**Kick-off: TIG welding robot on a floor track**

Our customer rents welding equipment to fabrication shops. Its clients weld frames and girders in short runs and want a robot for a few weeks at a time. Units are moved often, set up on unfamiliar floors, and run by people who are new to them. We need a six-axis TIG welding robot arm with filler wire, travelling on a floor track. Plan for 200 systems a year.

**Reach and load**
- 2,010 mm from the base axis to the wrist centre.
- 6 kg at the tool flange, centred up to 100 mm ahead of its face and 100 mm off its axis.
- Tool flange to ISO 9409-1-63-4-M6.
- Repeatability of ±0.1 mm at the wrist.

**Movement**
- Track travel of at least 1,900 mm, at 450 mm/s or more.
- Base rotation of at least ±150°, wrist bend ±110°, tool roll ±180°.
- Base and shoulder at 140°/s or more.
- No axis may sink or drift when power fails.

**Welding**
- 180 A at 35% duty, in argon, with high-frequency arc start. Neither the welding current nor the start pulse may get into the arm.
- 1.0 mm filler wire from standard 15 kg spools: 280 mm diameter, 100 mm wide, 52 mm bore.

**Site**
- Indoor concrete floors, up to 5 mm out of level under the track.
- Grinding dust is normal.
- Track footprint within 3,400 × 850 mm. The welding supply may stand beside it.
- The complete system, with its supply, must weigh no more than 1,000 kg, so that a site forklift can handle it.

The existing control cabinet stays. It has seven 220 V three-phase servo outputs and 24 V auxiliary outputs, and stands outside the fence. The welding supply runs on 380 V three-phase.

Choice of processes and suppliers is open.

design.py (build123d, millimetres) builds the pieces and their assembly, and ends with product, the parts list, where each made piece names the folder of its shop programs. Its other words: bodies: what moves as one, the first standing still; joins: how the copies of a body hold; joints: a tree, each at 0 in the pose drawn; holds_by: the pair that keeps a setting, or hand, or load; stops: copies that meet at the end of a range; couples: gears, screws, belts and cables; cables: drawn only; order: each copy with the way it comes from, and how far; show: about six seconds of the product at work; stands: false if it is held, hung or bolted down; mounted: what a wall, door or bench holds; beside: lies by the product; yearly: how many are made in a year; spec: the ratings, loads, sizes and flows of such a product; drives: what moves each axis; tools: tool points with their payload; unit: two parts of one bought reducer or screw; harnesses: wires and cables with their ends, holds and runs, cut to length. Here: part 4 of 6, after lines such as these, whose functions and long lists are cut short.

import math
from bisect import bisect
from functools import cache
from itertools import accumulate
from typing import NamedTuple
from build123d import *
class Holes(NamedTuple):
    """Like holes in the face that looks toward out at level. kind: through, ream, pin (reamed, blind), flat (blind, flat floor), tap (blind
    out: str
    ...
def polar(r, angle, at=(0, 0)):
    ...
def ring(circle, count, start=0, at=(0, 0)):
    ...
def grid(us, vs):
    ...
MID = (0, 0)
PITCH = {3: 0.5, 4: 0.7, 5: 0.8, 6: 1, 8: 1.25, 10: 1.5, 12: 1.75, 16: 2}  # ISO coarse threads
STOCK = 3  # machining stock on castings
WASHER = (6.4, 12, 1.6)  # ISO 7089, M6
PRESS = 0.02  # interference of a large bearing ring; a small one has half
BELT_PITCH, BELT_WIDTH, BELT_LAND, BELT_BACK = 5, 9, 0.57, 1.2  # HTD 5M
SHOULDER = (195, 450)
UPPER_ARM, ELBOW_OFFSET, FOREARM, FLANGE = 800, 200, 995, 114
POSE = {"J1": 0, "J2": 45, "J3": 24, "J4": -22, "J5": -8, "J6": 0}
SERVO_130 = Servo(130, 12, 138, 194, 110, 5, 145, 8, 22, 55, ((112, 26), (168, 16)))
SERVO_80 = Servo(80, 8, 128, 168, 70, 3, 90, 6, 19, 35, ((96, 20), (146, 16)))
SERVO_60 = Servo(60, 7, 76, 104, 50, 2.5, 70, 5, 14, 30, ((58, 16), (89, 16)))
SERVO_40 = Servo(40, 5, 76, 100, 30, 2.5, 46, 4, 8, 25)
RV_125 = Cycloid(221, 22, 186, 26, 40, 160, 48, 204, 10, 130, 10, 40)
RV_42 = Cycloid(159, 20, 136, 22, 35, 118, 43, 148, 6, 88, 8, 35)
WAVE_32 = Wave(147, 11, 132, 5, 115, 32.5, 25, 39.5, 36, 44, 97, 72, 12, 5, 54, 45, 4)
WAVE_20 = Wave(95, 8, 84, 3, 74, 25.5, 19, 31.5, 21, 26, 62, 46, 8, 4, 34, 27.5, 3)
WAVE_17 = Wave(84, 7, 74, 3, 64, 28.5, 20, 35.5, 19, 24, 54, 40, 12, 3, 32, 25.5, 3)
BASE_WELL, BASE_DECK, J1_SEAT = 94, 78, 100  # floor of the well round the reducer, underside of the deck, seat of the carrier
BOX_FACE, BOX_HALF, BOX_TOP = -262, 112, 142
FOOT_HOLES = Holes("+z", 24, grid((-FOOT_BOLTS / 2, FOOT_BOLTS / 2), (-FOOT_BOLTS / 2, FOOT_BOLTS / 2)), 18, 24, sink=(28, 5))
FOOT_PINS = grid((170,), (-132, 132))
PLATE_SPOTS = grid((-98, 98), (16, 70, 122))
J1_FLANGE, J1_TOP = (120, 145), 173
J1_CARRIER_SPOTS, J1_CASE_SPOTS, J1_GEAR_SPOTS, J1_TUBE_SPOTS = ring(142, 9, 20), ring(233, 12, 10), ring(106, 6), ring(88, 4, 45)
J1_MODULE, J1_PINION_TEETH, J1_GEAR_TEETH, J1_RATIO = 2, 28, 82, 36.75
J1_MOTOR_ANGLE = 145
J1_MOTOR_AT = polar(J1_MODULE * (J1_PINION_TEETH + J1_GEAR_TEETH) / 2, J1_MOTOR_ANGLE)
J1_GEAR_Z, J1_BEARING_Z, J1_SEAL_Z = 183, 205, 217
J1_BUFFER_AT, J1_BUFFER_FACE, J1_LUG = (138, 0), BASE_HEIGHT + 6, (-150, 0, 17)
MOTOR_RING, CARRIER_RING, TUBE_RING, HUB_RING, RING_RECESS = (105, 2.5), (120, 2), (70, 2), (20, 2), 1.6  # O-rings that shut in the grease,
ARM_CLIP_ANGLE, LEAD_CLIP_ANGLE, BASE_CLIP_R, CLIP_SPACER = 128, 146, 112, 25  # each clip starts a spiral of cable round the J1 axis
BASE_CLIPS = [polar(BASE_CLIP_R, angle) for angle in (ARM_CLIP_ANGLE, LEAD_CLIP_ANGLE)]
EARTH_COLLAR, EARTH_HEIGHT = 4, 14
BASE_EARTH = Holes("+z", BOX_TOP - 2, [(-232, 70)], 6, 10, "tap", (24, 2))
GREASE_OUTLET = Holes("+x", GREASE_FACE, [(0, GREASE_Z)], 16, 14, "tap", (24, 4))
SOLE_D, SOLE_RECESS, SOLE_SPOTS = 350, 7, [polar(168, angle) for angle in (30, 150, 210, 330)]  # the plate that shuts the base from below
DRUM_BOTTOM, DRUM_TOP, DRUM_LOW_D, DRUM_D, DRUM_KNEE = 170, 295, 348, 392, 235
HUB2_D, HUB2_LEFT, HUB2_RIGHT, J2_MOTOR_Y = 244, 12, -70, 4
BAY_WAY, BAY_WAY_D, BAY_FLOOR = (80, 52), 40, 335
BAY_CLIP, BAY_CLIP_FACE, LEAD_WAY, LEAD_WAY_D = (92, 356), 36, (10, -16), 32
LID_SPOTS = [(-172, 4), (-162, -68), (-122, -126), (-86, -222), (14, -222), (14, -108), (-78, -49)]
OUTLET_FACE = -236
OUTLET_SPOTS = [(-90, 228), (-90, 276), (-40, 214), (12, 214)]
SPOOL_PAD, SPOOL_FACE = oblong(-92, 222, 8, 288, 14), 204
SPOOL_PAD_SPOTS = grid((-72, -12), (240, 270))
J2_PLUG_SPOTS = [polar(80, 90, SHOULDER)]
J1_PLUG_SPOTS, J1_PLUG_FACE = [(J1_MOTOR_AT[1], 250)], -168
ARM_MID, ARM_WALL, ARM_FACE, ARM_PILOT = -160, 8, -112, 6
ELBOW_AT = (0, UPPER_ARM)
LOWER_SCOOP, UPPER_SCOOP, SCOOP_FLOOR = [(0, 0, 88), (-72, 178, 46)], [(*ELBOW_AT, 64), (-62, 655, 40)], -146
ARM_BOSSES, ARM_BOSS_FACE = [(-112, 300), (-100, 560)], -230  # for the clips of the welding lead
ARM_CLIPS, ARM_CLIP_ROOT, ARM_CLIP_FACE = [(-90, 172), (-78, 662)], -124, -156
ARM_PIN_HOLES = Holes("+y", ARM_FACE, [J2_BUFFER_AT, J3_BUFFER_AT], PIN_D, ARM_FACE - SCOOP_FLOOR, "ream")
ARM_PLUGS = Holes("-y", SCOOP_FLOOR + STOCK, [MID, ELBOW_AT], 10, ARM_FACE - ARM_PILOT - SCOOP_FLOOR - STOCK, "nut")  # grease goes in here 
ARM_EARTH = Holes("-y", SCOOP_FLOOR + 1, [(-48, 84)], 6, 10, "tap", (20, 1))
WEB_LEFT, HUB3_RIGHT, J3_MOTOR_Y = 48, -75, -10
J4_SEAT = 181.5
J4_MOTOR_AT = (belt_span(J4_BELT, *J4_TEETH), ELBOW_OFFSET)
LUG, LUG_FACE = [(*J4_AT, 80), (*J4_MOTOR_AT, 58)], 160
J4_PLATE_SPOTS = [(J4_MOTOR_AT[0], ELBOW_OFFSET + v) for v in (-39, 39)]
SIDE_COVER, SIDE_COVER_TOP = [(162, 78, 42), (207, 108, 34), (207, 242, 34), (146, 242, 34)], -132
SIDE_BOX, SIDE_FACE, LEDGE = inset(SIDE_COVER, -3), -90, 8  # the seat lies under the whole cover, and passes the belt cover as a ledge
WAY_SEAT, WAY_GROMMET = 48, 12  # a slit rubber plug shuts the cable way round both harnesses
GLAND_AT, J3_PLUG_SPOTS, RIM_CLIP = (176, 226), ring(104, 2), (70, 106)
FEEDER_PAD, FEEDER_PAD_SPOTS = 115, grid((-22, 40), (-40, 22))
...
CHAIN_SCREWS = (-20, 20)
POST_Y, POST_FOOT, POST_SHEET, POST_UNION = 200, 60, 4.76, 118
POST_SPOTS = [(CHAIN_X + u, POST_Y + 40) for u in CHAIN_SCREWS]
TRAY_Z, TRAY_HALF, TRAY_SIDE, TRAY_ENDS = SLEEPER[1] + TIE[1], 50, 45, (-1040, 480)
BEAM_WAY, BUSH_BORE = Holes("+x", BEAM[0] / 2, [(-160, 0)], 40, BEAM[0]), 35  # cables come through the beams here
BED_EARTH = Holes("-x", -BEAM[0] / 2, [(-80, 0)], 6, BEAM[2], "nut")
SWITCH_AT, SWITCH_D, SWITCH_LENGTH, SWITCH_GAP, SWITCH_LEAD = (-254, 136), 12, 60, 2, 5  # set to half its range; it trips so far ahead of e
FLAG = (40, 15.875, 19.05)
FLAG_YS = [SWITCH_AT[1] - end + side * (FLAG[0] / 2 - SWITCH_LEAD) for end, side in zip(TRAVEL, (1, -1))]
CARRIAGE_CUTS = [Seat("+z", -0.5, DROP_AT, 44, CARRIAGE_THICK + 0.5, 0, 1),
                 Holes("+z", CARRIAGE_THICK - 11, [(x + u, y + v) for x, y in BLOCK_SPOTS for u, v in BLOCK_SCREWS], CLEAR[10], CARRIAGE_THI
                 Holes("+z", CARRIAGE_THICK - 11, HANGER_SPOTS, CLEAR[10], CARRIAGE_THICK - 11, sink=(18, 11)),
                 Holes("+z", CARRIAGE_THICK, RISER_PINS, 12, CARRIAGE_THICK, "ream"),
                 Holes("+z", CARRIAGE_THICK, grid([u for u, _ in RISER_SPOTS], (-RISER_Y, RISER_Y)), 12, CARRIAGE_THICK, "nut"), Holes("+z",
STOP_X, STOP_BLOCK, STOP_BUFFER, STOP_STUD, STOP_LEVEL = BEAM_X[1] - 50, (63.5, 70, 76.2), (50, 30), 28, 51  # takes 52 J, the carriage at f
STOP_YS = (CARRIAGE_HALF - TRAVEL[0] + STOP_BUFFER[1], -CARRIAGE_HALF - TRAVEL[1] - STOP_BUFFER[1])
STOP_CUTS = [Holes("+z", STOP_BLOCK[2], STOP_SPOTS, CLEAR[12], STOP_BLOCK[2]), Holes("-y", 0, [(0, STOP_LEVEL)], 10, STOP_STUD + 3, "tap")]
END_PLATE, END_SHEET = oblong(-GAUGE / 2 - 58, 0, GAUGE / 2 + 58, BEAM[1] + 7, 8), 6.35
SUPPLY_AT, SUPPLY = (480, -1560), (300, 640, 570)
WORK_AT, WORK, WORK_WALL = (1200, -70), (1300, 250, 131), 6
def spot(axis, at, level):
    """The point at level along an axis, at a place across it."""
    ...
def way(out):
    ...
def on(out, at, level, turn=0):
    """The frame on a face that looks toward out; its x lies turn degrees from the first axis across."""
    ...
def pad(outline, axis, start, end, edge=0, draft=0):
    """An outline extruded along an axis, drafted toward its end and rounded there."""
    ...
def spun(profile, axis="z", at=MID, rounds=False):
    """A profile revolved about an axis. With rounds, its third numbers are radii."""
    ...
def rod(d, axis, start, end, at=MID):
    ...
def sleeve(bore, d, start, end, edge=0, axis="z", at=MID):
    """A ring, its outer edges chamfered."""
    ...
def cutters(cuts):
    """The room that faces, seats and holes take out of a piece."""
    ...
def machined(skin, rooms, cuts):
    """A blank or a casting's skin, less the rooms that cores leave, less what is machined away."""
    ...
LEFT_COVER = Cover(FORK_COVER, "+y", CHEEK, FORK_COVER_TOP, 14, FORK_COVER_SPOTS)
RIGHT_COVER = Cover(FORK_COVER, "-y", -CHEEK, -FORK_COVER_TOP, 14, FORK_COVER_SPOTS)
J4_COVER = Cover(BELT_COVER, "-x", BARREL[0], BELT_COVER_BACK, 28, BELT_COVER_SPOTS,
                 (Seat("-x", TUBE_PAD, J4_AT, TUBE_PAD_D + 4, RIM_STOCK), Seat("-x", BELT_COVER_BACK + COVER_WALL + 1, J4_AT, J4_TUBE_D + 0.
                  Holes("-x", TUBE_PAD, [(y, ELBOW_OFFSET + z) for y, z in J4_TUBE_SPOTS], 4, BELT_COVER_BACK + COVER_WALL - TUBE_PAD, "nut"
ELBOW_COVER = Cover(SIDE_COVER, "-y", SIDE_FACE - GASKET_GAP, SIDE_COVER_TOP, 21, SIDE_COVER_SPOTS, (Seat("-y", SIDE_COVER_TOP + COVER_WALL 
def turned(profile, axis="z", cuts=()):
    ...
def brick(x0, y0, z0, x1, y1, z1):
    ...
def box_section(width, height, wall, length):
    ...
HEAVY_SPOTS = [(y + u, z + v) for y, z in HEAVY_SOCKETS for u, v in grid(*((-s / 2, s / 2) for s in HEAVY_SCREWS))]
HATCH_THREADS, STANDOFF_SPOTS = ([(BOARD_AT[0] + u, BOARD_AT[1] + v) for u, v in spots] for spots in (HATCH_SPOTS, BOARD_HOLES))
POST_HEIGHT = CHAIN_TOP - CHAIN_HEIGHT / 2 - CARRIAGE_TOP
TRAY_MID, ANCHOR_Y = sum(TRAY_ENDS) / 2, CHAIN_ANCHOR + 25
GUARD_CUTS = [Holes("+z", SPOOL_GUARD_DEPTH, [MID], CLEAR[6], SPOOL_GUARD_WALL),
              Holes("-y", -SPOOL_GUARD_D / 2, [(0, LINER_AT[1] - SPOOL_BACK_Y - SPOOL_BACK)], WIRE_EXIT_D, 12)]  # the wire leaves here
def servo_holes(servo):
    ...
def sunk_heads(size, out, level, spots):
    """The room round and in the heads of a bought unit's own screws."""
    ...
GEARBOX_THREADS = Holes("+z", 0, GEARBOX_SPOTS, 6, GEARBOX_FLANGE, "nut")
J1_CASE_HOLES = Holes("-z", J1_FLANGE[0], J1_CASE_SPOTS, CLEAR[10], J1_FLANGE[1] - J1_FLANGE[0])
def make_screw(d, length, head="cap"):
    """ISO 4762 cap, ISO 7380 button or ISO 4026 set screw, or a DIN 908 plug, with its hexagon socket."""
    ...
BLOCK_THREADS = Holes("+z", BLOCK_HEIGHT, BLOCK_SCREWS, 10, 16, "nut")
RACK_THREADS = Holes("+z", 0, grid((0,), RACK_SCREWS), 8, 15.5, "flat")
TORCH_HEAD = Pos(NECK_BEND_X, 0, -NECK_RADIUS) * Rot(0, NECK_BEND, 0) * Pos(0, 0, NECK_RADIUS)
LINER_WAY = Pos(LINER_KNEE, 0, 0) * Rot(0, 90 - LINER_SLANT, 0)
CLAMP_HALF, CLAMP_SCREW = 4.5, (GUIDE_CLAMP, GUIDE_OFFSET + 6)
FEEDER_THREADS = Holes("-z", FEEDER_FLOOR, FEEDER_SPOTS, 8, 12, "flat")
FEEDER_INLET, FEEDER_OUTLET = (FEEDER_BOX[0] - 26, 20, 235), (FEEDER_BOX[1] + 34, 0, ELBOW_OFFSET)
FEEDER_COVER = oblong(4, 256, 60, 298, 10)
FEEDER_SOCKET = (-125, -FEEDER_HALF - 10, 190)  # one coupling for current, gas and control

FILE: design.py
def make_feeder():
    rear, front, top = FEEDER_BOX
    with BuildPart() as feeder:
        with BuildSketch(Plane.YZ.offset(rear)) as end_wall:
            with Locations((0, FEEDER_FLOOR + 8)):
                Rectangle(2 * FEEDER_HALF, top - FEEDER_FLOOR - 8, align=(Align.CENTER, Align.MIN))
            chamfer(vertices().group_by(Axis.Y)[-1], 24)
        extrude(amount=front - rear)
        fillet(feeder.edges(), 4)
        with BuildSketch(Plane.YZ.offset(rear + 8), Plane.YZ.offset(front - 8)):  # seams between the doors and the end walls
            add(end_wall.sketch_local)
            offset(amount=-2, mode=Mode.SUBTRACT)
        extrude(amount=0.5, both=True, mode=Mode.SUBTRACT)
        add(brick(rear + 8, -0.5, top - 2, front - 8, 0.5, top), mode=Mode.SUBTRACT)
        add(pad(FEEDER_COVER, "x", front - 1, front + 16, 3))  # over the terminals
        add(sunk_heads(4, "+x", front + 16, [corner[:2] for corner in FEEDER_COVER[::2]]), mode=Mode.SUBTRACT)
        add([rod(22, "z", FEEDER_FLOOR, FEEDER_FLOOR + 9, at) for at in FEEDER_SPOTS])  # insulating feet
        add([brick(x - 18, -12, top - 1, x + 18, 12, top + 8) for x in (rear + 55, front - 55)])  # latches
        add([rod(40, "x", front - 1, FEEDER_OUTLET[0], FEEDER_OUTLET[1:]), rod(22, "x", FEEDER_INLET[0], rear + 1, FEEDER_INLET[1:])])
        add(rod(32, "z", FEEDER_SOCKET[2], FEEDER_SOCKET[2] + 48, FEEDER_SOCKET))
        add(cutters([FEEDER_THREADS]), mode=Mode.SUBTRACT)
        louvres = grid((rear + 45, front - 85), (150, 164, 178, 250, 264, 278))
        add([brick(x - 26, y - 2, z - 2.5, x + 26, y + 2, z + 2.5) for x, z in louvres for y in (-FEEDER_HALF, FEEDER_HALF)], mode=Mode.SUBTRACT)
    return feeder.part


SPOOL_START = SPOOL_BACK_Y - SPOOL_Y
AXLE_END = SPOOL_START + SPOOL_BACK + SPOOL_GUARD_DEPTH - SPOOL_GUARD_WALL
AXLE_THREADS = [Holes("-z", SPOOL_START, ring(56, 3, -90), 6, 12, "nut"), Holes("+z", AXLE_END, [MID], 6, 14, "flat")]
DRIVE_PIN = (44.5, 0)  # EN ISO 544
WIRE_ANCHORS = [polar(SPOOL_D / 2 - 10, angle) for angle in (-112, -107, -96)]  # a slot and a hole in the flange take the wire's end


def make_spool_axle():
    return turned([(0, SPOOL_START), (AXLE_FLANGE, SPOOL_START), (AXLE_FLANGE, -6), (24, -6), (24, 80), (34, 80), (34, 90), (18, 90), (18, AXLE_END), (0, AXLE_END)], "z", AXLE_THREADS)


def make_spool_hub():
    with BuildPart() as hub:
        add(spun([(24.1, -5.9), (60, -5.9), (60, -4), (104, -4), (104, 0), (SPOOL_BORE - 0.4, 0), (SPOOL_BORE - 0.4, SPOOL_WIDTH - 2), (48, SPOOL_WIDTH - 2), (48, SPOOL_WIDTH + 12, 1),
                  (36, SPOOL_WIDTH + 12), (36, 79.9), (24.1, 79.9)]))
        add(rod(9, "z", 0, 12, DRIVE_PIN))
    return hub.part


def make_spool_nut():
    with BuildPart() as nut:
        add(spun([(48, SPOOL_WIDTH), (76, SPOOL_WIDTH), (72, SPOOL_WIDTH + 15, 3), (20, SPOOL_WIDTH + 15), (20, SPOOL_WIDTH + 13), (48, SPOOL_WIDTH + 13)]))
        add([rod(12, "z", SPOOL_WIDTH + 4, SPOOL_WIDTH + 16, at) for at in ring(78, 8)], mode=Mode.SUBTRACT)
    return nut.part


def make_spool():
    w = SPOOL_WIDTH
    reel = spun([(SPOOL_BORE, 0), (SPOOL_D, 0, 1), (SPOOL_D, 5), (150, 5), (150, w - 5), (SPOOL_D, w - 5), (SPOOL_D, w, 1), (138, w, 2), (134, w - 40), (80, w - 40), (78, w), (SPOOL_BORE, w)])
    slot = pad([(*at, 3.5) for at in WIRE_ANCHORS[:2]], "z", w - 6, w + 1)
    return machined(reel, [slot], [Holes("-z", 0, [DRIVE_PIN], 10, 15, "flat"), Holes("+z", w, WIRE_ANCHORS[2:], 5, 5)])


def make_wire_coil():
    return sleeve(150, SPOOL_D - 14, 5, SPOOL_WIDTH - 5)


SUPPLY_SOCKETS = [(x, SUPPLY[1] / 2 + 14, 130) for x in (-80, 80)]
SUPPLY_INTERFACE, SUPPLY_MAINS = ((x, -SUPPLY[1] / 2 - 14, 90) for x in (-80, 80))


def supply_body():
    w, l, h = (s / 2 for s in SUPPLY)
    with BuildPart() as case:
        add(pad([(-l + 15, 55, 15), (l - 15, 55, 15), (l - 30, 2 * h - 110, 30), (l - 130, 2 * h - 30, 30), (-l + 110, 2 * h - 30, 30), (-l + 30, h, 30)], "x", -w, w))
        chamfer(case.faces().filter_by(Axis.X).edges(), 12)
    return case.part


def make_supply_case():
    w, l, h = (s / 2 for s in SUPPLY)
    with BuildPart() as case:
        add(supply_body())
        split(bisect_by=Plane.XY.offset(SUPPLY[2] - 70), keep=Keep.BOTTOM)
        add([rod(50, "z", 0, 45, at) for at in grid((45 - w, w - 45), (60 - l, l - 60))] + [rod(34, "y", l - 1, y, (x, z)) for x, y, z in SUPPLY_SOCKETS])
        add([rod(26, "y", y, 15 - l, (x, z)) for x, y, z in (SUPPLY_INTERFACE, SUPPLY_MAINS)])
        add([brick(x - 3, y - 50, z, x + 3, y + 50, z + 8) for x in (-w, w) for y in (-130, 0, 130) for z in range(110, 260, 24)], mode=Mode.SUBTRACT)
    return case.part


def make_supply_top():
    with BuildPart() as top:
        add(supply_body())
        split(bisect_by=Plane.XY.offset(SUPPLY[2] - 70))
        add(sleeve(22, 40, -5, 5, 2, "y", (0, SUPPLY[2] + 17)))  # lifting eye
    return top.part


def make_work_clip():
    """Two jaws that a spring closes on the wall of the work, and their handles."""
    bite = WORK_WALL / 2 - PRESS
    with BuildPart() as clip:
        with BuildSketch():
            Polygon((-12, 0), (-4, 9), (16, 9), (20, bite), (32, bite), (24, 13), (-30, 15), (-130, 32), (-130, 24), (-48, 7), (-48, 0), align=None)
            mirror(about=Plane.XZ)
        extrude(amount=11, both=True)
    return clip.part


def make_work():
    return box_section(WORK[1], WORK[2], WORK_WALL, WORK[0])


FLOOR = Rot(0, 0, 180)
TRACK = FLOOR * Pos(0, 0, PAD_THICK)
BASE = TRACK * Pos(0, 0, BASE_Z)
TURRET = BASE * Rot(0, 0, POSE["J1"])
ARM = TURRET * Pos(SHOULDER[0], 0, SHOULDER[1]) * Rot(0, POSE["J2"], 0)
ELBOW = ARM * Pos(0, 0, UPPER_ARM) * Rot(0, POSE["J3"], 0)
J4_AXIS = ELBOW * Pos(0, 0, ELBOW_OFFSET)
FORE = J4_AXIS * Rot(POSE["J4"], 0, 0)
WRIST = FORE * Pos(FOREARM, 0, 0) * Rot(0, POSE["J5"], 0)
HAND = WRIST * Rot(POSE["J6"], 0, 0)

# ---- Frames of the units
DECK = TRACK * Pos(0, 0, CARRIAGE_Z)
SUPPLY_FRAME = FLOOR * Pos(*SUPPLY_AT)
WORK_CLIP = FLOOR * Pos(WORK_AT[0] - WORK[0] / 2, WORK_AT[1] - WORK[1] / 4, WORK[2] - WORK_WALL / 2) * Rot(90, 0, 0)
SWITCH = TRACK * Pos(*SWITCH_AT, STRIP_TOP + FLAG[2] + SWITCH_GAP)
TRACK_MOTOR = TRACK * on("+x", DRIVE_AT, HANGER_X)
BUSHES = [TRACK * on(out, (TRACK_CENTRE + BEAM_WAY.spots[0][0], SLEEPER[1] + BEAM[1] / 2), x + side * BEAM[0] / 2) for out, side, x in zip(("-x", "+x"), (-1, 1), BEAM_X)]
EARTHS = {"bed": TRACK * Pos(BEAM_X[0], TRACK_CENTRE, SLEEPER[1] + BEAM[1] / 2) * on("-x", *BED_EARTH.spots, BED_EARTH.level), "carriage": BASE * on("+z", *BASE_EARTH.spots, BASE_EARTH.level, -90),
          "upper arm": ARM * on("-y", *ARM_EARTH.spots, ARM_EARTH.level, -80)}
STOPS = [TRACK * on("+z", (STOP_X, y), STRIP_TOP, turn) for y, turn in zip(STOP_YS, (0, 180))]
J1_MOTOR = TURRET * on("-z", J1_MOTOR_AT, DRUM_TOP, J1_MOTOR_ANGLE - 90)
J1_PIN = TURRET * on("-z", J1_BUFFER_AT, J1_BUFFER_FACE)
ARM_PINS = [ARM * on("+y", at, ARM_FACE) for at in ARM_PIN_HOLES.spots]
J1_SLEEVE = TURRET * Rot(0, 0, J1_MOTOR_ANGLE + 180 / J1_GEAR_TEETH)
J2_MOTOR, J2_UNIT = TURRET * on("-y", SHOULDER, J2_MOTOR_Y, 180), TURRET * on("-y", SHOULDER, HUB2_RIGHT)
J3_MOTOR, J3_UNIT = ELBOW * on("-y", MID, J3_MOTOR_Y, -90), ELBOW * on("-y", MID, HUB3_RIGHT)
J4_MOTOR, J4_TAIL = ELBOW * on("-x", J4_MOTOR_AT, LUG_FACE + THICK_PANEL), J4_AXIS * on("-x", MID, J4_SEAT - WAVE_32.tail)
J5_MOTOR, J6_MOTOR = FORE * on("+y", J5_MOTOR_AT, POCKET_FLOOR), FORE * on("-y", J6_MOTOR_AT, -POCKET_FLOOR)
J5_FLANGE = J5_SEAT + WAVE_20.flange
J5_TAIL = FORE * on("+y", WRIST_AT, J5_FLANGE + WAVE_20.tail)
CROSS, PINION = WRIST * on("-y", MID, PINION_AT[0]), WRIST * on("+x", PINION_AT, 0)
CROSS_TURNED = CROSS * Rot(0, 0, 180 / MITRE_TEETH)
CROSS_PULLEY = CROSS_TURNED * Pos(0, 0, CROSS_SHOULDER + SMALL_PULLEY.face[1]) * Rot(180, 0, 0)
J6_INPUT = WRIST * on("+x", MID, 0, 180 / J6_GEAR_TEETH)
SPOOL = TURRET * on("+y", SPOOL_AT, SPOOL_Y)
GUARD = TURRET * on("+y", SPOOL_AT, SPOOL_BACK_Y + SPOOL_BACK, WIRE_EXIT_ANGLE)
PLATE_FACE = BOX_FACE - PANEL
HEAVY = [BASE * on("-x", at, PLATE_FACE) for at in HEAVY_SOCKETS]
WELD_IN, FEED_IN = (BASE * on("-x", at, PLATE_FACE) for at in (WELD_SOCKET, FEED_SOCKET))
UNIONS = [TURRET * on("+z", GAS_AT, DRUM_TOP + SHEET), TRACK * on("+y", (CHAIN_X, CARRIAGE_TOP + POST_UNION), POST_Y + POST_SHEET)]
UNION_BODIES = ("turret", "carriage")
LINER_SEAT = TURRET * on("+z", LINER_AT, LINER_SHELF)
WIRE_INLET = LINER_SEAT * Pos(0, 0, LINER_COLLAR[1])
ELBOW_GLAND = ELBOW * on("-y", GLAND_AT, SIDE_COVER_TOP)
ELBOW_GROMMET = ELBOW * on("-y", MID, SIDE_FACE + WAY_GROMMET)
BASE_CLIP_AT = [BASE * on("-z", at, BASE_DECK - CLIP_SPACER, turn) for at, turn in zip(BASE_CLIPS, (ARM_CLIP_ANGLE, LEAD_CLIP_ANGLE + 180))]
TUBE_SPACER = FORE * on("-z", TUBE_CLIP, math.sqrt((TUBE_BORE / 2) ** 2 - 5.8 ** 2), 90)
OUTLET_CLIP_AT = [TURRET * on("+y", OUTLET_CLIPS[0], OUTLET_FACE, -90), TURRET * on("-y", OUTLET_CLIPS[1], OUTLET_FACE - THICK_PANEL, -110)]
ARM_CLIP_AT = [ARM * on("-y", at, ARM_CLIP_FACE, turn) for at, turn in zip(ARM_CLIPS, (20, -22))]
LEAD_CLIP_AT = [ARM * on("-y", at, ARM_BOSS_FACE, turn) for at, turn in zip(ARM_BOSSES, (4, 62))]


def belt_place(side, motor):
    return FORE * on("-y", motor, side * WRIST_BELT_Y, -math.degrees(math.atan2(WRIST_MOTOR_Z, FOREARM - motor[0])))


def rides(body, *places):
    return [(body, place) for place in places]


SMALL_BEARINGS = rides("cross shaft", *(CROSS * Pos(0, 0, z) for z in CROSS_BEARINGS)) + rides("pinion shaft", *(PINION * Pos(0, 0, z) for z in PINION_BEARINGS))
PLACES = {  # each copy: the body that it moves with, and its place
    "Levelling pad": rides("bed", *(FLOOR * Pos(TRACK_MID + x, y, 0) for y in SLEEPER_YS for x in ANCHOR_XS)),
    "Sleeper": rides("bed", *(TRACK * Pos(TRACK_MID, y, 0) for y in SLEEPER_YS)),
    "Anchor screw": rides("bed", *(TRACK * Pos(TRACK_MID + x, y, SLEEPER[1]) for y in SLEEPER_YS for x in ANCHOR_XS)),
    "Cross tie": rides("bed", *(TRACK * on("+z", (TRACK_MID, y), SLEEPER[1] + TIE[1] / 2, 90) for y in SLEEPER_YS)),
    "Beam": rides("bed", *(TRACK * Pos(x, TRACK_CENTRE, SLEEPER[1] + BEAM[1] / 2) for x in BEAM_X)),
    "Beam bush": rides("bed", *BUSHES),
    "Rear strip": rides("bed", TRACK * Pos(BEAM_X[0], TRACK_CENTRE, BEAM_TOP)),
    "Front strip": rides("bed", TRACK * Pos(BEAM_X[1] + RACK_SHIFT, TRACK_CENTRE, BEAM_TOP)),
    "End plate": rides("bed", *(TRACK * on("-y", (TRACK_MID, SLEEPER[1] - 7), y) for y in (TRACK_ENDS[0], TRACK_ENDS[1] + END_SHEET))),
    "Chain tray": rides("bed", TRACK * on("+z", (CHAIN_X, TRAY_MID), TRAY_Z, 90)),
    "Switch flag": rides("bed", *(TRACK * on("+z", (SWITCH_AT[0], y), STRIP_TOP, 90) for y in FLAG_YS)),
    "Rail seat": rides("bed", *(TRACK * Pos(x, TRACK_CENTRE, STRIP_TOP) for x in BEAM_X)),
    "Rack seat": rides("bed", TRACK * Pos(BEAM_X[1] + RACK_X, RACK_Y, RACK_Z)),
    "Rail": rides("bed", *(TRACK * Pos(x, TRACK_CENTRE, RAIL_Z) for x in BEAM_X)),
    "Rack": rides("bed", TRACK * Pos(BEAM_X[1] + RACK_X, RACK_Y, RACK_Z)),
    "Stop block": rides("bed", *STOPS),
    "End buffer": rides("bed", *(stop * on("-y", (0, STOP_LEVEL), 0) for stop in STOPS)),
    "Chain run": rides("bed", TRACK * Pos(CHAIN_X, 0, 0)),
    "Chain bend": rides("carriage", TRACK * Pos(CHAIN_X, 0, 0)),  # the bend rolls along at half the carriage's speed
    "Supply case": rides("bed", SUPPLY_FRAME),
    "Supply top": rides("bed", SUPPLY_FRAME),
    "Work": rides("bed", FLOOR * on("+z", WORK_AT, WORK[2] / 2, 90)),
    "Work clip": rides("bed", WORK_CLIP),
    "Guide block": rides("carriage", *(TRACK * Pos(*at, RAIL_Z) for at in BLOCK_SPOTS)),
    "Carriage": rides("carriage", DECK),
    "Hanger": rides("carriage", TRACK * Pos(HANGER_X, *DRIVE_AT)),
    "Hanger shim": rides("carriage", DECK * Pos(HANGER_X, 0, -SHIM)),
    "Limit switch": rides("carriage", SWITCH),
    "Switch nut": rides("carriage", TRACK * on("+z", SWITCH_AT, CARRIAGE_TOP), TRACK * on("-z", SWITCH_AT, CARRIAGE_Z)),
    "Track motor": rides("carriage", TRACK_MOTOR),
    "Track pinion": rides("track pinion", TRACK_MOTOR * Rot(0, 0, 90 - math.degrees(RACK_Y / (RACK_MODULE * TRACK_PINION_TEETH / 2)))),
    "Riser": rides("carriage", *(DECK * Rot(0, 0, turn) * Pos(0, RISER_Y, CARRIAGE_THICK) for turn in (0, 180))),
    "Base dowel": rides("carriage", BASE * Pos(*FOOT_PINS[1], -24), *(DECK * Pos(*at, CARRIAGE_THICK - DOWEL_GRIP) for at in RISER_PINS[:2])),
    "Diamond pin": rides("carriage", BASE * on("+z", FOOT_PINS[0], -DOWEL_GRIP - DIAMOND_RECESS[1], 90), *(DECK * Pos(*at, CARRIAGE_THICK - DOWEL_GRIP) for at in RISER_PINS[2:])),
    "Chain post": rides("carriage", TRACK * Pos(CHAIN_X, POST_Y, CARRIAGE_TOP)),
    "Locking nut": rides("bed", *(TRACK * on("-z", (CHAIN_X + u, ANCHOR_Y), TRAY_Z) for u in CHAIN_SCREWS))
    + rides("carriage", *(TRACK * on("-z", at, CARRIAGE_TOP + POST_HEIGHT - POST_SHEET) for at in POST_SPOTS)) + [(body, stud * Pos(0, 0, EARTH_COLLAR + 1)) for body, stud in EARTHS.items()],
    "Earth stud": list(EARTHS.items()),
    "Base": rides("carriage", BASE),
    "Sole plate": rides("carriage", BASE * Pos(0, 0, SOLE_RECESS - SHEET)),
    "Rating plate": rides("carriage", BASE * Pos(0, 0, BOX_TOP)),
    "J1 cable tube": rides("carriage", BASE),
    "Connector plate": rides("carriage", BASE * on("+x", MID, PLATE_FACE)),
    "Cell hatch": rides("carriage", BASE * on("-x", BOARD_AT, PLATE_FACE)),
    "Heavy socket": rides("carriage", *HEAVY),
    "Heavy hood": rides("carriage", *HEAVY),
    "Locking lever": rides("carriage", *(socket * Rot(0, 0, turn) for socket in HEAVY for turn in (0, 180))),
    "Weld socket": rides("carriage", WELD_IN),
    "Weld socket nut": rides("carriage", WELD_IN * on("-z", MID, -PANEL)),
    "Weld plug": rides("carriage", WELD_IN),
    "Feeder socket": rides("carriage", FEED_IN),
    "Feeder socket nut": rides("carriage", FEED_IN * on("-z", MID, -PANEL)),
    "Standoff": rides("carriage", *(BASE * on("+x", at, PLATE_FACE) for at in STANDOFF_SPOTS)),
    "Battery board": rides("carriage", BASE * on("+x", BOARD_AT, PLATE_FACE + BOARD_STANDOFF)),
    "Clip spacer": rides("carriage", *(BASE * on("-z", at, BASE_DECK) for at in BASE_CLIPS)),
    "Clip pillar": rides("forearm", TUBE_SPACER),
    "Trunk clip": rides("carriage", *BASE_CLIP_AT) + rides("turret", OUTLET_CLIP_AT[1]) + rides("upper arm", *LEAD_CLIP_AT),
    "Branch clip": rides("turret", TURRET * on("+y", BAY_CLIP, BAY_CLIP_FACE, 180)) + rides("elbow", ELBOW * on("+y", RIM_CLIP, WEB_LEFT, -110)) + rides("forearm", TUBE_SPACER * Pos(0, 0, CLIP_SPACER)),
    "Conduit clip": rides("turret", OUTLET_CLIP_AT[0]) + rides("upper arm", *ARM_CLIP_AT),
    "J1 carrier": rides("carriage", BASE),
    "J1 case": rides("turret", TURRET),
    "J1 sleeve": rides("J1 input", J1_SLEEVE),
    "J1 O ring": rides("turret", TURRET * Pos(0, 0, J1_FLANGE[1] - CORD_AT)),

    "Motor O ring": rides("turret", J1_MOTOR * Pos(0, 0, SERVO_130.pilot_height + 1)),
    "Carrier O ring": rides("carriage", BASE * Pos(0, 0, J1_SEAT - RING_RECESS / 2)),
    "Tube O ring": rides("carriage", BASE * Pos(0, 0, BASE_DECK + RING_RECESS / 2)),
    "J1 seal": rides("turret", TURRET * on("-z", MID, J1_SEAL_Z + 8)),
    "Centre gear": rides("J1 input", J1_SLEEVE * Pos(0, 0, J1_GEAR_Z)),
    "J1 pinion": rides("J1 rotor", J1_MOTOR),
    "End washer": rides("J1 rotor", J1_MOTOR * Pos(0, 0, PINION_FLOOR)),
    "Large outer ring": rides("turret", TURRET * Pos(0, 0, J1_BEARING_Z)) + rides("forearm", CROSS * Pos(0, 0, TRUNNION_SEAT)),
    "Large inner ring": rides("J1 input", TURRET * Pos(0, 0, J1_BEARING_Z)) + rides("wrist", CROSS * Pos(0, 0, TRUNNION_SEAT)),
    "Turret": rides("turret", TURRET),
    "Turret lid": rides("turret", TURRET * Pos(0, 0, DRUM_TOP)),
    "Outlet plate": rides("turret", TURRET * on("-y", MID, OUTLET_FACE)),
    "Lead grommet": rides("turret", TURRET * Pos(*LEAD_WAY, DRUM_TOP)),
    "Bay grommet": rides("turret", TURRET * Pos(*BAY_WAY, BAY_FLOOR)),
    "Outlet grommet": rides("turret", TURRET * on("+x", MID, OUTLET_GROMMET[0])),
    "Union": list(zip(UNION_BODIES, UNIONS)),
    "Union nut": [(body, union * on("-z", MID, -thick)) for body, union, thick in zip(UNION_BODIES, UNIONS, (SHEET, POST_SHEET))] + rides("turret", WIRE_INLET * on("-z", MID, -INLET_GRIP)),
    "Liner collar": rides("turret", LINER_SEAT),
    "Liner washer": rides("turret", LINER_SEAT * on("-z", MID, -SPOOL_SHEET)),
    "Wire inlet": rides("turret", WIRE_INLET),
    "J1 motor": rides("turret", J1_MOTOR),
    "J2 motor": rides("turret", J2_MOTOR),
    "J1 rotor": rides("J1 rotor", J1_MOTOR),
    "J2 rotor": rides("J2 rotor", J2_MOTOR),
    "Main key": rides("J1 rotor", J1_MOTOR) + rides("J2 rotor", J2_MOTOR),
    "Stop pin": rides("turret", J1_PIN) + rides("upper arm", *ARM_PINS),
    "Buffer": rides("turret", J1_PIN) + rides("upper arm", *ARM_PINS),
    "J2 case": rides("turret", J2_UNIT),
    "J2 carrier": rides("upper arm", ARM * on("-y", MID, HUB2_RIGHT)),
    "J2 input gear": rides("J2 rotor", J2_MOTOR),
    "J2 O ring": rides("turret", J2_UNIT * Pos(0, 0, CORD_AT)),
    "J2 seal": rides("turret", J2_MOTOR * Pos(0, 0, 12)),
    "Upper arm": rides("upper arm", ARM),
    "Hub O ring": rides("upper arm", *(ARM * on("+y", at, ARM_FACE - ARM_PILOT - RING_RECESS / 2) for at in ARM_PLUGS.spots)),
    "J3 case": rides("elbow", J3_UNIT),
    "J3 carrier": rides("upper arm", ARM * on("-y", ELBOW_AT, HUB3_RIGHT)),
    "J3 input gear": rides("J3 rotor", J3_MOTOR),
    "J3 O ring": rides("elbow", J3_UNIT * Pos(0, 0, CORD_AT)),
    "J3 seal": rides("elbow", J3_MOTOR * Pos(0, 0, 9)),
    "J3 motor": rides("elbow", J3_MOTOR),
    "J3 rotor": rides("J3 rotor", J3_MOTOR),
    "J3 key": rides("J3 rotor", J3_MOTOR),
    "Elbow housing": rides("elbow", ELBOW),
    "Belt cover": rides("elbow", ELBOW),
    "Elbow cover": rides("elbow", ELBOW),
    "Elbow gasket": rides("elbow", ELBOW * on("-y", MID, SIDE_FACE)),
    "Elbow grommet": rides("elbow", ELBOW_GROMMET),
    "Conduit gland": rides("elbow", ELBOW_GLAND),
    "Conduit gland nut": rides("elbow", ELBOW_GLAND * on("-z", MID, -COVER_WALL)),
    "J4 motor": rides("elbow", J4_MOTOR),
    "J4 rotor": rides("J4 rotor", J4_MOTOR),
    "J4 motor plate": rides("elbow", J4_MOTOR),
    "J4 motor pulley": rides("J4 rotor", J4_MOTOR),
    "J4 belt": rides("elbow", ELBOW * on("+x", J4_MOTOR_AT, J4_BELT_X, 180)),
    "J4 pulley": rides("J4 input", J4_TAIL),
    "J4 unit": rides("elbow", J4_AXIS * on("+x", MID, J4_SEAT, 15)),
    "J4 wave generator": rides("J4 input", J4_AXIS * on("+x", MID, J4_SEAT)),
    "J4 output": rides("forearm", FORE * on("+x", MID, J4_SEAT)),
    "J4 nose": rides("elbow", J4_AXIS),
    "J4 outer ring": rides("elbow", J4_AXIS * on("+x", MID, J4_BEARING_X)),
    "J4 inner ring": rides("forearm", J4_AXIS * on("+x", MID, J4_BEARING_X)),
    "J4 cable tube": rides("elbow", J4_AXIS),
    "J4 hub": rides("forearm", FORE),
    "J4 snap ring": rides("forearm", FORE * on("-x", MID, J4_BEARING_X)),
    "J4 tube bush": rides("forearm", FORE),
    "Forearm tube": rides("forearm", FORE),
    "Fork": rides("forearm", FORE),
    "Hose bush": rides("forearm", FORE),
    "Left cover": rides("forearm", FORE),
    "Right cover": rides("forearm", FORE),
    "Wrist motor": rides("forearm", J5_MOTOR, J6_MOTOR),
    "Wrist rotor": rides("J5 rotor", J5_MOTOR) + rides("J6 rotor", J6_MOTOR),
    "Wrist motor plate": rides("forearm", J5_MOTOR, J6_MOTOR),
    "Window plate": rides("forearm", FORE * on("+y", J6_MOTOR_AT, POCKET_FLOOR), FORE * on("-y", J5_MOTOR_AT, -POCKET_FLOOR)),  # over the plugs of the wrist motors
    "Small pulley": rides("J5 rotor", J5_MOTOR) + rides("J6 rotor", J6_MOTOR) + rides("cross shaft", CROSS_PULLEY),
    "J5 belt": rides("forearm", belt_place(1, J5_MOTOR_AT)),
    "J6 belt": rides("forearm", belt_place(-1, J6_MOTOR_AT)),
    "J5 pulley": rides("J5 input", J5_TAIL),
    "J5 unit": rides("forearm", FORE * on("-y", WRIST_AT, J5_FLANGE, 15)),
    "J5 wave generator": rides("J5 input", FORE * on("-y", WRIST_AT, J5_FLANGE)),
    "J5 output": rides("wrist", WRIST * on("-y", MID, J5_FLANGE)),
    "Wrist body": rides("wrist", WRIST),
    "J5 spigot": rides("wrist", WRIST),
    "Sealing cap": rides("wrist", WRIST * on("-y", MID, CHANNEL[0] - 0.5)),
    "Swivel stay": rides("wrist", WRIST),
    "J6 seal": rides("wrist", WRIST * on("+x", MID, J6_SEAL[1])),
    "Trunnion": rides("wrist", CROSS),
    "Circlip": rides("wrist", CROSS * Pos(0, 0, OUTER_JOURNAL[1])),
    "Small outer ring": rides("wrist", *(place for _, place in SMALL_BEARINGS)),
    "Small inner ring": SMALL_BEARINGS,
    "Cross shaft": rides("cross shaft", CROSS_TURNED),
    "Pinion shaft": rides("pinion shaft", PINION),
    "Mitre gear": rides("cross shaft", CROSS_TURNED) + rides("pinion shaft", PINION),
    "J6 gear": rides("J6 input", J6_INPUT),
    "Wrist plate": rides("wrist", WRIST),
    "J6 unit": rides("wrist", WRIST * on("+x", MID, J6_SEAT, 15)),
    "J6 wave generator": rides("J6 input", J6_INPUT * Pos(0, 0, J6_SEAT)),
    "J6 output": rides("hand", HAND * on("+x", MID, J6_SEAT)),
    "Tool flange": rides("hand", HAND),
    "J6 tube": rides("hand", HAND),
    "Flange dowel": rides("hand", HAND * on("+x", FLANGE_PIN, FLANGE - 9)) + rides("forearm", FORE * on("+x", FORK_DOWEL, TUBE_END - 9)),
    "Torch mount": rides("hand", HAND),
    "Torch body": rides("hand", HAND),
    "Wire guide": rides("hand", HAND),
    "Guide clamp": rides("hand", HAND),
    "Torch stem": rides("wrist", WRIST),
    "Stem sleeve": rides("wrist", WRIST),
    "Torch liner": rides("hand", HAND),
    "Guide bush": rides("hand", HAND * LINER_WAY * Pos(0, 0, GUIDE_START), HAND * on("+x", (0, GUIDE_OFFSET), GUIDE_CLAMP)),
    "Hose nipple": rides("wrist", WRIST),
    "Hose nut": rides("wrist", WRIST * on("-x", MID, NUT_FACE)),
    "Collet": rides("hand", HAND * TORCH_HEAD),
    "Electrode": rides("hand", HAND * TORCH_HEAD),
    "Gas cup": rides("hand", HAND * TORCH_HEAD),
    "Feeder bracket": rides("elbow", ELBOW * Pos(0, 0, FEEDER_PAD)),
    "Feeder": rides("elbow", ELBOW),
    "Spool bracket": rides("turret", TURRET),
    "Spool back": rides("turret", TURRET * on("-y", SPOOL_AT, SPOOL_BACK_Y + SPOOL_BACK)),
    "Disc washer": rides("turret", *(TURRET * on("+y", at, SPOOL_BACK_Y + SPOOL_BACK) for at in DISC_SPOTS)),
    "Spool axle": rides("turret", SPOOL),
    "Spool hub": rides("spool", SPOOL),
    "Spool nut": rides("spool", SPOOL),
    "Spool": rides("spool", SPOOL),
    "Wire coil": rides("spool", SPOOL),
    "Spool guard": rides("turret", GUARD),
    "Washer": rides("hand", *(HAND * on("+x", at, MOUNT_FLANGE) for at in FLANGE_SPOTS)) + rides("turret", GUARD * Pos(0, 0, GUARD_CUTS[0].level)),
}


def heads(body, frame, out, level, spots):
    return rides(body, *(frame * on(out, at, level) for at in spots))


def cover_heads(body, frame, cover):
    return heads(body, frame, *cover.cuts()[1][:3])


def set_screw(body, frame, shaft, length, level):
    return heads(body, frame, "+x", shaft / 2 - SHAFT_FLAT + length, [(0, level)])


SCREWS = {  # diameter, length, head, and where the heads bear. Cap screws are class 12.9; all but those of covers, plastics, belt slots and plugs go in with thread locker
    "Rail screw": (8, 30, "cap", heads("bed", TRACK, "+z", RAIL_Z + RAIL[1] - 12, grid(BEAM_X, [TRACK_CENTRE + y for y in RAIL_YS]))),
    "Rack screw": (8, 35, "cap", heads("bed", TRACK, "+z", STRIP_TOP, [(BEAM_X[1] + RACK_X, RACK_Y + v) for v in RACK_SCREWS])),
    "Stop screw": (12, 90, "cap", [head for stop in STOPS for head in heads("bed", stop, *STOP_CUTS[0][:3])]),
    "Levelling screw": (16, 25, "set", [head for place in PLACES["Sleeper"] for head in heads(*place, "+z", 25, SLEEPER_CUTS[1].spots)]),
    "Chain screw": (6, 16, "button", heads("bed", TRACK, "+z", TRAY_Z + SHEET + 4, [(CHAIN_X + u, ANCHOR_Y) for u in CHAIN_SCREWS]) + heads("carriage", TRACK, "+z", CARRIAGE_TOP + POST_HEIGHT + 4, POST_SPOTS)),
    "Block screw": (10, 30, "cap", heads("carriage", DECK, *CARRIAGE_CUTS[1][:3])),
    "Hanger screw": (10, 30, "cap", heads("carriage", DECK, *CARRIAGE_CUTS[2][:3])),
    "Gearbox screw": (6, 30, "cap", heads("carriage", TRACK_MOTOR, "+z", HANGER_THICK, GEARBOX_SPOTS)),
    "Riser screw": (12, 55, "cap", heads("carriage", DECK, "+z", CARRIAGE_THICK + RISER_CUTS[0].level, CARRIAGE_CUTS[4].spots)),
    "Post screw": (6, 16, "cap", heads("carriage", TRACK, "+z", CARRIAGE_TOP + POST_SHEET, POST_SPOTS)),
    "Base screw": (16, 50, "cap", heads("carriage", BASE, *FOOT_HOLES[:3])),
    "Plate screw": (5, 12, "cap", heads("carriage", BASE, "-x", PLATE_FACE, PLATE_SPOTS)),
    "Sole screw": (5, 10, "button", heads("carriage", BASE, "-z", SOLE_RECESS - SHEET, SOLE_SPOTS)),
    "Hatch screw": (4, 6, "button", heads("carriage", BASE, "-x", PLATE_FACE - THIN_SHEET, HATCH_THREADS)),
    "Socket screw": (4, 10, "cap", heads("carriage", BASE, "-x", PLATE_FACE - 4, HEAVY_SPOTS)),
    "Board screw": (3, 6, "button", heads("carriage", BASE, "+x", PLATE_FACE + BOARD_STANDOFF + BOARD_THICK, STANDOFF_SPOTS)),
    "Spacer screw": (6, 35, "cap", [(body, spacer * Pos(0, 0, CLIP_SPACER + CLIP_FOOT)) for body, spacer in PLACES["Clip spacer"]]),
    "Clip screw": (6, 10, "button", [(body, clip * Pos(0, 0, CLIP_FOOT)) for body, clip in PLACES["Conduit clip"] + PLACES["Trunk clip"][2:] + PLACES["Branch clip"]]),
    "Pillar screw": (6, 16, "button", heads("forearm", FORE, *STANDOFF_HOLE[:3])),
    "J1 tube screw": (5, 14, "cap", heads("carriage", BASE, *J1_TUBE_CUTS[0][:3])),
    "J1 carrier screw": (12, 40, "cap", heads("carriage", BASE, "-z", BASE_DECK, J1_CARRIER_SPOTS)),
    "J1 case screw": (10, 40, "cap", heads("turret", TURRET, *J1_CASE_HOLES[:3])),
    "Centre gear screw": (6, 18, "cap", heads("J1 input", J1_SLEEVE, "+z", J1_GEAR_Z + GEAR_GRIP, J1_GEAR_SPOTS)),
    "J1 end screw": (8, 65, "cap", rides("J1 rotor", J1_MOTOR * Pos(0, 0, PINION_FLOOR + 4))),
    "J2 end screw": (8, 45, "cap", rides("J2 rotor", J2_MOTOR * Pos(0, 0, INPUT_GEAR[SERVO_130][1]))),
    "J3 end screw": (6, 45, "cap", rides("J3 rotor", J3_MOTOR * Pos(0, 0, INPUT_GEAR[SERVO_80][1]))),
    "J1 motor screw": (8, 25, "cap", heads("turret", J1_MOTOR, *servo_holes(SERVO_130)[:3])),
    "J2 motor screw": (8, 25, "cap", heads("turret", J2_MOTOR, *servo_holes(SERVO_130)[:3])),
    "J3 motor screw": (6, 20, "cap", heads("elbow", J3_MOTOR, *servo_holes(SERVO_80)[:3])),
    "Grease plug": (10, 8, "plug", heads("turret", TURRET, "-x", J1_PLUG_FACE, J1_PLUG_SPOTS) + heads("turret", TURRET, "+y", J2_MOTOR_Y, J2_PLUG_SPOTS) + heads("elbow", ELBOW, "+y", J3_MOTOR_Y, J3_PLUG_SPOTS)
                    + heads("upper arm", ARM, *ARM_PLUGS[:3])),
    "Drain plug": (16, 10, "plug", heads("carriage", BASE, *GREASE_OUTLET[:3])),
    "Wrist plug": (6, 6, "plug", heads("wrist", WRIST, *WRIST_PLUGS[:3])),
    "Lid screw": (5, 10, "button", heads("turret", TURRET, "+z", DRUM_TOP + SHEET, LID_SPOTS)),
    "Outlet screw": (5, 14, "cap", heads("turret", TURRET, "-y", OUTLET_FACE - THICK_PANEL, OUTLET_SPOTS)),
    "J2 case screw": (10, 40, "cap", heads("turret", J2_UNIT, "+z", RV_125.flange, ring(RV_125.case_circle, 16))),
    "J2 output screw": (10, 45, "cap", heads("upper arm", ARM, "-y", SCOOP_FLOOR + STOCK, ring(RV_125.out_circle, 12))),
    "J3 case screw": (6, 35, "cap", heads("elbow", J3_UNIT, "+z", RV_42.flange, ring(RV_42.case_circle, 16))),
    "J3 output screw": (8, 40, "cap", heads("upper arm", ARM, "-y", SCOOP_FLOOR + STOCK, ring(RV_42.out_circle, 12, 0, ELBOW_AT))),
    "J4 motor screw": (5, 14, "cap", heads("elbow", J4_MOTOR, *servo_holes(SERVO_60)[:3])),
    "J4 plate screw": (5, 16, "cap", heads("elbow", ELBOW, "+x", LUG_FACE + THICK_PANEL, J4_PLATE_SPOTS)),
    "J4 set screw": (4, 8, "set", set_screw("J4 rotor", J4_MOTOR, SERVO_60.shaft, 8, J4_MOTOR_PULLEY.screw_level())),
    "J4 pulley screw": (4, 16, "cap", heads("J4 input", J4_TAIL, *J4_PULLEY.cuts()[0][:3])),
    "J4 case screw": (5, 65, "cap", heads("elbow", J4_AXIS, "+x", NOSE_START + NOSE_GRIP, NOSE_SPOTS)),
    "J4 output screw": (5, 18, "cap", heads("forearm", FORE, "+x", HUB_FLOOR, J4_OUT_SPOTS)),
    "J4 tube screw": (4, 10, "button", heads("elbow", J4_AXIS, *J4_TUBE_CUTS[0][:3])),
    "Hub screw": (6, 16, "cap", heads("forearm", FORE, "-x", COLLAR[1] - HUB_GRIP, HUB_SPOTS)),
    "Fork screw": (6, 25, "cap", [head for place in FORK_SCREWS for head in heads("forearm", FORE * place, *TUBE_POCKET[:3])]),
    "Cheek plug": (8, 8, "set", [head for hole in CHEEK_STUD for head in rides("forearm", FORE * on(hole.out, *hole.spots, hole.level) * Pos(0, 0, 1))]),
    "Belt cover screw": (4, 50, "cap", cover_heads("elbow", ELBOW, J4_COVER)),
    "Elbow cover screw": (4, 25, "cap", cover_heads("elbow", ELBOW, ELBOW_COVER)),
    "Fork cover screw": (4, 20, "cap", cover_heads("forearm", FORE, LEFT_COVER) + cover_heads("forearm", FORE, RIGHT_COVER)),
    "Wrist motor screw": (4, 10, "cap", [head for motor in (J5_MOTOR, J6_MOTOR) for head in heads("forearm", motor, *servo_holes(SERVO_40)[:3])]),
    "Wrist tension screw": (4, 12, "cap", [head for motor in (J5_MOTOR, J6_MOTOR) for head in heads("forearm", motor, "+z", PANEL, WRIST_PLATE_SLOTS)]),
    "Window screw": (4, 10, "cap", [head for place in PLACES["Window plate"] for head in heads(*place, "+z", SHEET, WRIST_PLATE_SLOTS)]),
    "Pulley set screw": (4, 6, "set", [head for place in PLACES["Small pulley"] for head in set_screw(*place, SERVO_40.shaft, 6, SMALL_PULLEY.screw_level())]),
    "Mitre set screw": (4, 4, "set", [head for place in PLACES["Mitre gear"] for head in set_screw(*place, 8, 4, MITRE_SCREW)]),
    "J5 case screw": (3, 14, "cap", heads("forearm", FORE, "+y", J5_FLANGE, J5_CASE_HOLES.spots)),
    "J5 pulley screw": (3, 12, "cap", heads("J5 input", J5_TAIL, *J5_PULLEY.cuts()[0][:3])),
    "J5 output screw": (4, 20, "cap", heads("wrist", WRIST, "-y", CHANNEL[1], J5_OUT_SPOTS)),
    "Trunnion screw": (4, 18, "cap", heads("wrist", CROSS, *TRUNNION_CUTS[0][:3])),
    "J6 gear screw": (3, 14, "cap", heads("J6 input", J6_INPUT, *J6_GEAR_CUTS[0][:3])),
    "Wrist plate screw": (5, 16, "cap", heads("wrist", WRIST, *WRIST_PLATE_CUTS[2][:3])),
    "J6 case screw": (3, 16, "cap", heads("wrist", WRIST, "+x", J6_SEAT + WAVE_17.flange, J6_CASE_SPOTS)),
    "J6 output screw": (3, 8, "cap", heads("hand", HAND, *TOOL_FLANGE_CUTS[0][:3])),
    "Mount screw": (6, 20, "cap", heads("hand", HAND, "+x", MOUNT_FLANGE + WASHER[2], FLANGE_SPOTS)),
    "Torch screw": (5, 16, "button", heads("hand", HAND, *TORCH_MOUNT_CUTS[2][:3])),
    "Stay screw": (4, 20, "button", heads("wrist", WRIST, "-x", STAY_BACK, STAY_SPOTS)),
    "Guide screw": (3, 10, "cap", heads("hand", HAND, "+y", CLAMP_HALF, [CLAMP_SCREW])),
    "Feeder bracket screw": (8, 20, "cap", heads("elbow", ELBOW, "+z", FEEDER_FLOOR, FEEDER_PAD_SPOTS)),
    "Feeder screw": (8, 16, "cap", heads("elbow", ELBOW, "-z", FEEDER_PAD, FEEDER_SPOTS)),
    "Spool bracket screw": (8, 20, "cap", heads("turret", TURRET, "+y", SPOOL_BACK_Y, SPOOL_PAD_SPOTS)),
    "Axle screw": (6, 16, "cap", heads("turret", TURRET, "-y", SPOOL_FACE, SPOOL_HUB_SPOTS)),
    "Disc screw": (4, 10, "button", [(body, washer * Pos(0, 0, NYLON_WASHER[2])) for body, washer in PLACES["Disc washer"]]),
    "Guard screw": (6, 12, "button", heads("turret", GUARD, "+z", GUARD_CUTS[0].level + WASHER[2], [MID])),
}
PLACES |= {name: screw[3] for name, screw in SCREWS.items()}


def copies(name, piece):
    return [place * piece for _, place in PLACES[name]]


def screws(name):
    return copies(name, make_screw(*SCREWS[name][:3]))


# ---- Pieces: what is made and what is bought
BLUE, ORANGE, BLACK, DARK, GREY, BLACKENED = "#1b8ad6 paint", "#dc5434 paint", "#1c1d20 paint", "#33363c paint", "#62676e paint", "blackened steel"
S235, A356, AL, ACETAL, ALLOY, CASE_STEEL = "mild steel S235", "aluminium A356", "aluminium 6061-T6", "acetal (POM)", "alloy steel 42CrMo4", "case-hardening steel 16MnCr5"
MOTOR = {watts: f"AC servo motor 220 V {watts} W, {torque} N m, {rpm} rpm at most, with 24 V spring brake and 17-bit absolute encoder"
         for watts, torque, rpm in ((1800, 11.5, 3500), (1300, 8.34, 3500), (1000, 3.18, 5000), (200, 0.64, 6000), (100, 0.32, 6000))}
TRACK_DRIVE = "AC servo gear motor 220 V 750 W with brake and encoder, planetary gearbox 20 to 1 and pinion module 2"
J1_REDUCER = "hollow cycloidal reducer 100C, 36.75 to 1, 980 N m, with angular contact main bearings"
J2_REDUCER = "cycloidal reducer 125N, 121 to 1, 1225 N m, with angular contact main bearings"
J3_REDUCER = "cycloidal reducer 42N, 126 to 1, 412 N m, with angular contact main bearings"
J4_REDUCER, J5_REDUCER, J6_REDUCER = (f"strain wave reducer, hollow unit {size}, 50 to 1, {torque} N m, bore {unit.bore}" for size, torque, unit in ((32, 76, WAVE_32), (20, 25, WAVE_20), (17, 16, WAVE_17)))
LARGE_BEARING, J4_BEARING = "thin section bearing 80 x 100 x 10, radial, sealed on both sides, 15 kN", "thin section bearing 100 x 116 x 8, four-point, sealed, 9.4 kN"
GUIDE, DRAG_CHAIN = "profile rail and carriage 30, flanged, 2840 long, 38.7 kN", "energy chain 50 x 80, radius 200, with end links"
SEAT_RESIN = "steel-filled epoxy resin for cast machine seats, 150 MPa"
HEAVY_DUTY, WELD_COUPLING = "heavy-duty connector size 10B, modular, 400 V, 6 pins of 16 A and 36 of 10 A", "insulated welding cable coupling 35-50, 300 A"
TORCH = "robot TIG torch 200 A, gas cooled, 30 degree neck, with swivel, central wire liner, cold wire guide and its clamp; body, stem and guide insulated for 10 kV"
HOSE_UNION = "insulated union nut M12 x 1 of a torch hose, with its cone nipple"
WELDER = "TIG welding supply 380 V, 5 to 200 A, with mains switch, fuses, robot interface and two-channel stop input"
ELECTRODE = "preset gas lens collet with a 2.4 mm lanthanated tungsten electrode"
SPOOL_HUB, WIRE = "spool hub with friction brake, for a 52 mm bore", "spool of copper-coated filler wire 1.0 mm, 15 kg"


def made(folder, material, finish):
    return {"folder": folder, "material": material, "finish": finish}

def bought(name, finish, grams, *tapped, material="steel"):
    threads = [{"male": False, "d": cut.d, "pitch": PITCH[cut.d], "from": list(mouth), "to": list(mouth - way(cut.out) * cut.depth)}
               for cut in tapped for mouth in (spot(cut.out, at, cut.level) for at in cut.spots)]
    return {"bought": name, "material": material, "finish": finish, "grams": grams} | ({"threads": threads} if threads else {})


def threaded(d, start, end, pitch=1.5):
    """A fine thread along z: a male one runs downward, a female one upward."""
    return {"threads": [{"male": end < start, "d": d, "pitch": pitch, "from": [0, 0, start], "to": [0, 0, end]}]}


def torch_threads(piece, frame, *threads):
    """A bought piece with threads along the x of a frame: (male, diameter, start, end)."""
    return piece | {"threads": piece.get("threads", []) + [
        {"male": male, "d": d, "pitch": 1, "from": list((frame * Pos(start, 0, 0)).position), "to": list((frame * Pos(end, 0, 0)).position)} for male, d, start, end in threads]}


def clip(d):
    return bought(f"cushioned steel loop clamp for a {d} mm cable, M6", "zinc steel", d)


def lip_seal(size, grams):
    return bought(f"shaft seal {size}, NBR", "black rubber", grams, material="rubber NBR")


def belt(length):
    return bought(f"timing belt HTD 5M, {BELT_WIDTH} wide, endless, {length} long", "black rubber", round(length * 0.036), material="rubber") | {"flexible": True}


def screw(d, length, head):
    if head == "plug":
        return bought(f"screw plug M{d} with sealing collar", "zinc steel", round(0.075 * d * d)) | threaded(d, 0, -length, PITCH[d])
    return {"bought": f"{dict(cap='ISO4762', button='ISO7380', set='ISO4026')[head]} M{d}x{length}"}


PIECES = {
    "Sleeper": made("sleeper", S235, ORANGE),
    "Cross tie": made("cross_tie", S235, ORANGE),
    "Beam": made("beam", S235, ORANGE),
    "Rear strip": made("rear_strip", S235, ORANGE),
    "Front strip": made("front_strip", S235, ORANGE),
    "End plate": made("end_plate", S235, ORANGE),
    "Chain tray": made("chain_tray", S235, ORANGE),
    "Switch flag": made("switch_flag", S235, ORANGE),
    "Stop block": made("stop_block", S235, ORANGE),
    "Carriage": made("carriage", S235, BLUE),
    "Hanger": made("hanger", S235, BLUE),
    "Hanger shim": made("hanger_shim", S235, BLACKENED),
    "Riser": made("riser", S235, DARK),
    "Chain post": made("chain_post", S235, BLUE),
    "Base": made("base", "cast iron", BLUE),
    "J1 cable tube": made("j1_cable_tube", "steel C45", BLACKENED),
    "Connector plate": made("connector_plate", S235, "zinc steel"),
    "Battery board": made("battery_board", "FR4", "green plastic"),
    "Centre gear": made("centre_gear", CASE_STEEL, "steel"),
    "J1 pinion": made("j1_pinion", CASE_STEEL, "steel"),
    "End washer": made("end_washer", "steel C45", BLACKENED),
    "Turret": made("turret", "ductile iron", BLUE),
    "Turret lid": made("turret_lid", S235, GREY),
    "Outlet plate": made("outlet_plate", S235, BLACK),
    "Upper arm": made("upper_arm", "ductile iron", BLUE),
    "Elbow housing": made("elbow_housing", A356, BLUE),
    "Belt cover": made("belt_cover", A356, BLUE),
    "Elbow cover": made("elbow_cover", A356, BLUE),
    "J4 motor plate": made("j4_motor_plate", S235, BLACKENED),
    "J4 motor pulley": made("j4_motor_pulley", AL, "anodised aluminium"),
    "J4 pulley": made("j4_pulley", AL, "anodised aluminium"),
    "J4 nose": made("j4_nose", AL, BLUE),
    "J4 cable tube": made("j4_cable_tube", ACETAL, "black plastic"),
    "J4 hub": made("j4_hub", AL, BLUE),
    "Forearm tube": made("forearm_tube", AL, BLUE),
    "Fork": made("fork", A356, BLUE),
    "Left cover": made("left_cover", A356, BLUE),
    "Right cover": made("right_cover", A356, BLUE),
    "Wrist motor plate": made("wrist_motor_plate", S235, BLACKENED),
    "Window plate": made("window_plate", S235, BLACKENED),
    "Small pulley": made("small_pulley", AL, "anodised aluminium"),
    "J5 pulley": made("j5_pulley", AL, "anodised aluminium"),
    "Wrist body": made("wrist_body", A356, BLUE),
    "Trunnion": made("trunnion", AL, "aluminium"),
    "Cross shaft": made("cross_shaft", ALLOY, "steel"),
    "Pinion shaft": made("pinion_shaft", CASE_STEEL, "steel"),
    "J6 gear": made("j6_gear", CASE_STEEL, "steel"),
    "Wrist plate": made("wrist_plate", AL, BLACK),
    "Tool flange": made("tool_flange", "steel C45", "nickel"),
    "Torch mount": made("torch_mount", "phenolic laminate", "black plastic"),
    "Feeder bracket": made("feeder_bracket", S235, BLACK),
    "Spool bracket": made("spool_bracket", S235, BLACK),
    "Spool back": made("spool_back", "acrylic", "clear"),
    "Spool guard": made("spool_guard", "PC", "clear"),
    "Levelling pad": made("levelling_pad", S235, "zinc steel"),
    "Sole plate": made("sole_plate", S235, "zinc steel"),
    "Rating plate": made("rating_plate", "aluminium 5052-H32", "anodised aluminium"),
    "Cell hatch": made("cell_hatch", S235, "zinc steel"),
    "Outlet grommet": made("outlet_grommet", "rubber EPDM", "black rubber"),
    "Stop pin": made("stop_pin", ALLOY, BLACKENED),
    "J5 spigot": made("j5_spigot", "steel C45", BLACKENED),
    "J6 tube": made("j6_tube", ALLOY, BLACKENED),
    "Swivel stay": made("swivel_stay", "phenolic laminate", "black plastic"),
    "Liner collar": made("liner_collar", ACETAL, "white plastic"),
    "Liner washer": made("liner_washer", ACETAL, "white plastic"),
    "Elbow gasket": made("elbow_gasket", "rubber NBR", "black rubber"),
    "Elbow grommet": made("elbow_grommet", "rubber NBR", "black rubber"),
    "J4 tube bush": made("j4_tube_bush", "phosphor bronze", "bronze"),
    "Anchor screw": bought("concrete anchor screw 16 with hexagon flange head", "zinc steel", 103),
    "Beam bush": bought("rubber cable sleeve for a 40 mm hole", "black rubber", 42, material="rubber"),
    "Rail seat": bought(SEAT_RESIN, "#55585c plastic", 800, material="epoxy resin"),
    "Rack seat": bought(SEAT_RESIN, "#55585c plastic", 350, material="epoxy resin"),
    "Rail": bought(GUIDE, "ground steel", 12800),
    "Rack": bought("gear rack module 2, 24 x 24, 360 teeth, hardened", BLACKENED, 9300, RACK_THREADS),
    "End buffer": bought("rubber buffer 50 x 30 on a steel plate with a stud M10 x 28", "black rubber", 120, material="rubber") | threaded(10, 0, -STOP_STUD),
    "Chain run": bought(DRAG_CHAIN, "#2c2d30 plastic", 1900, material="PA6-GF30"),
    "Chain bend": bought(DRAG_CHAIN, "#2c2d30 plastic", 650, material="PA6-GF30"),
    "Supply case": bought(WELDER, BLACK, 37000),
    "Supply top": bought(WELDER, "#d2343c paint", 3000),
    "Work": bought("welded steel box girder, the work", ORANGE, 44000) | {"prop": True},
    "Work clip": bought("spring clip for a welding return lead, 300 A", "zinc steel", 300),
    "Guide block": bought(GUIDE, "ground steel", 1090, BLOCK_THREADS),
    "Limit switch": bought("inductive proximity switch M12 x 1, 4 mm, 24 V, normally closed, with lead", "nickel", 30, material="brass C360") | threaded(SWITCH_D, SWITCH_LENGTH, 0, 1),
    "Switch nut": bought("lock nut M12 x 1", "nickel", 4, material="brass C360") | threaded(SWITCH_D, 0, 5, 1),
    "Track motor": bought(TRACK_DRIVE, GREY, 5200, GEARBOX_THREADS),
    "Track pinion": bought(TRACK_DRIVE, "steel", 1700),
    "Base dowel": {"bought": "ISO2338 12x40"},
    "Diamond pin": bought("diamond locating pin 12 x 40 with collar, shank p6, hardened and ground", "ground steel", 32),
    "Locking nut": {"bought": "ISO7040 M6"},
    "Earth stud": bought("earth stud M6 with serrated collar", "brass", 8, material="brass C360") | {"threads": [*threaded(6, 0, -6, 1)["threads"], *threaded(6, EARTH_HEIGHT, EARTH_COLLAR, 1)["threads"]]},
    "Heavy socket": bought(HEAVY_DUTY, "zinc steel", 150, material="aluminium A380"),
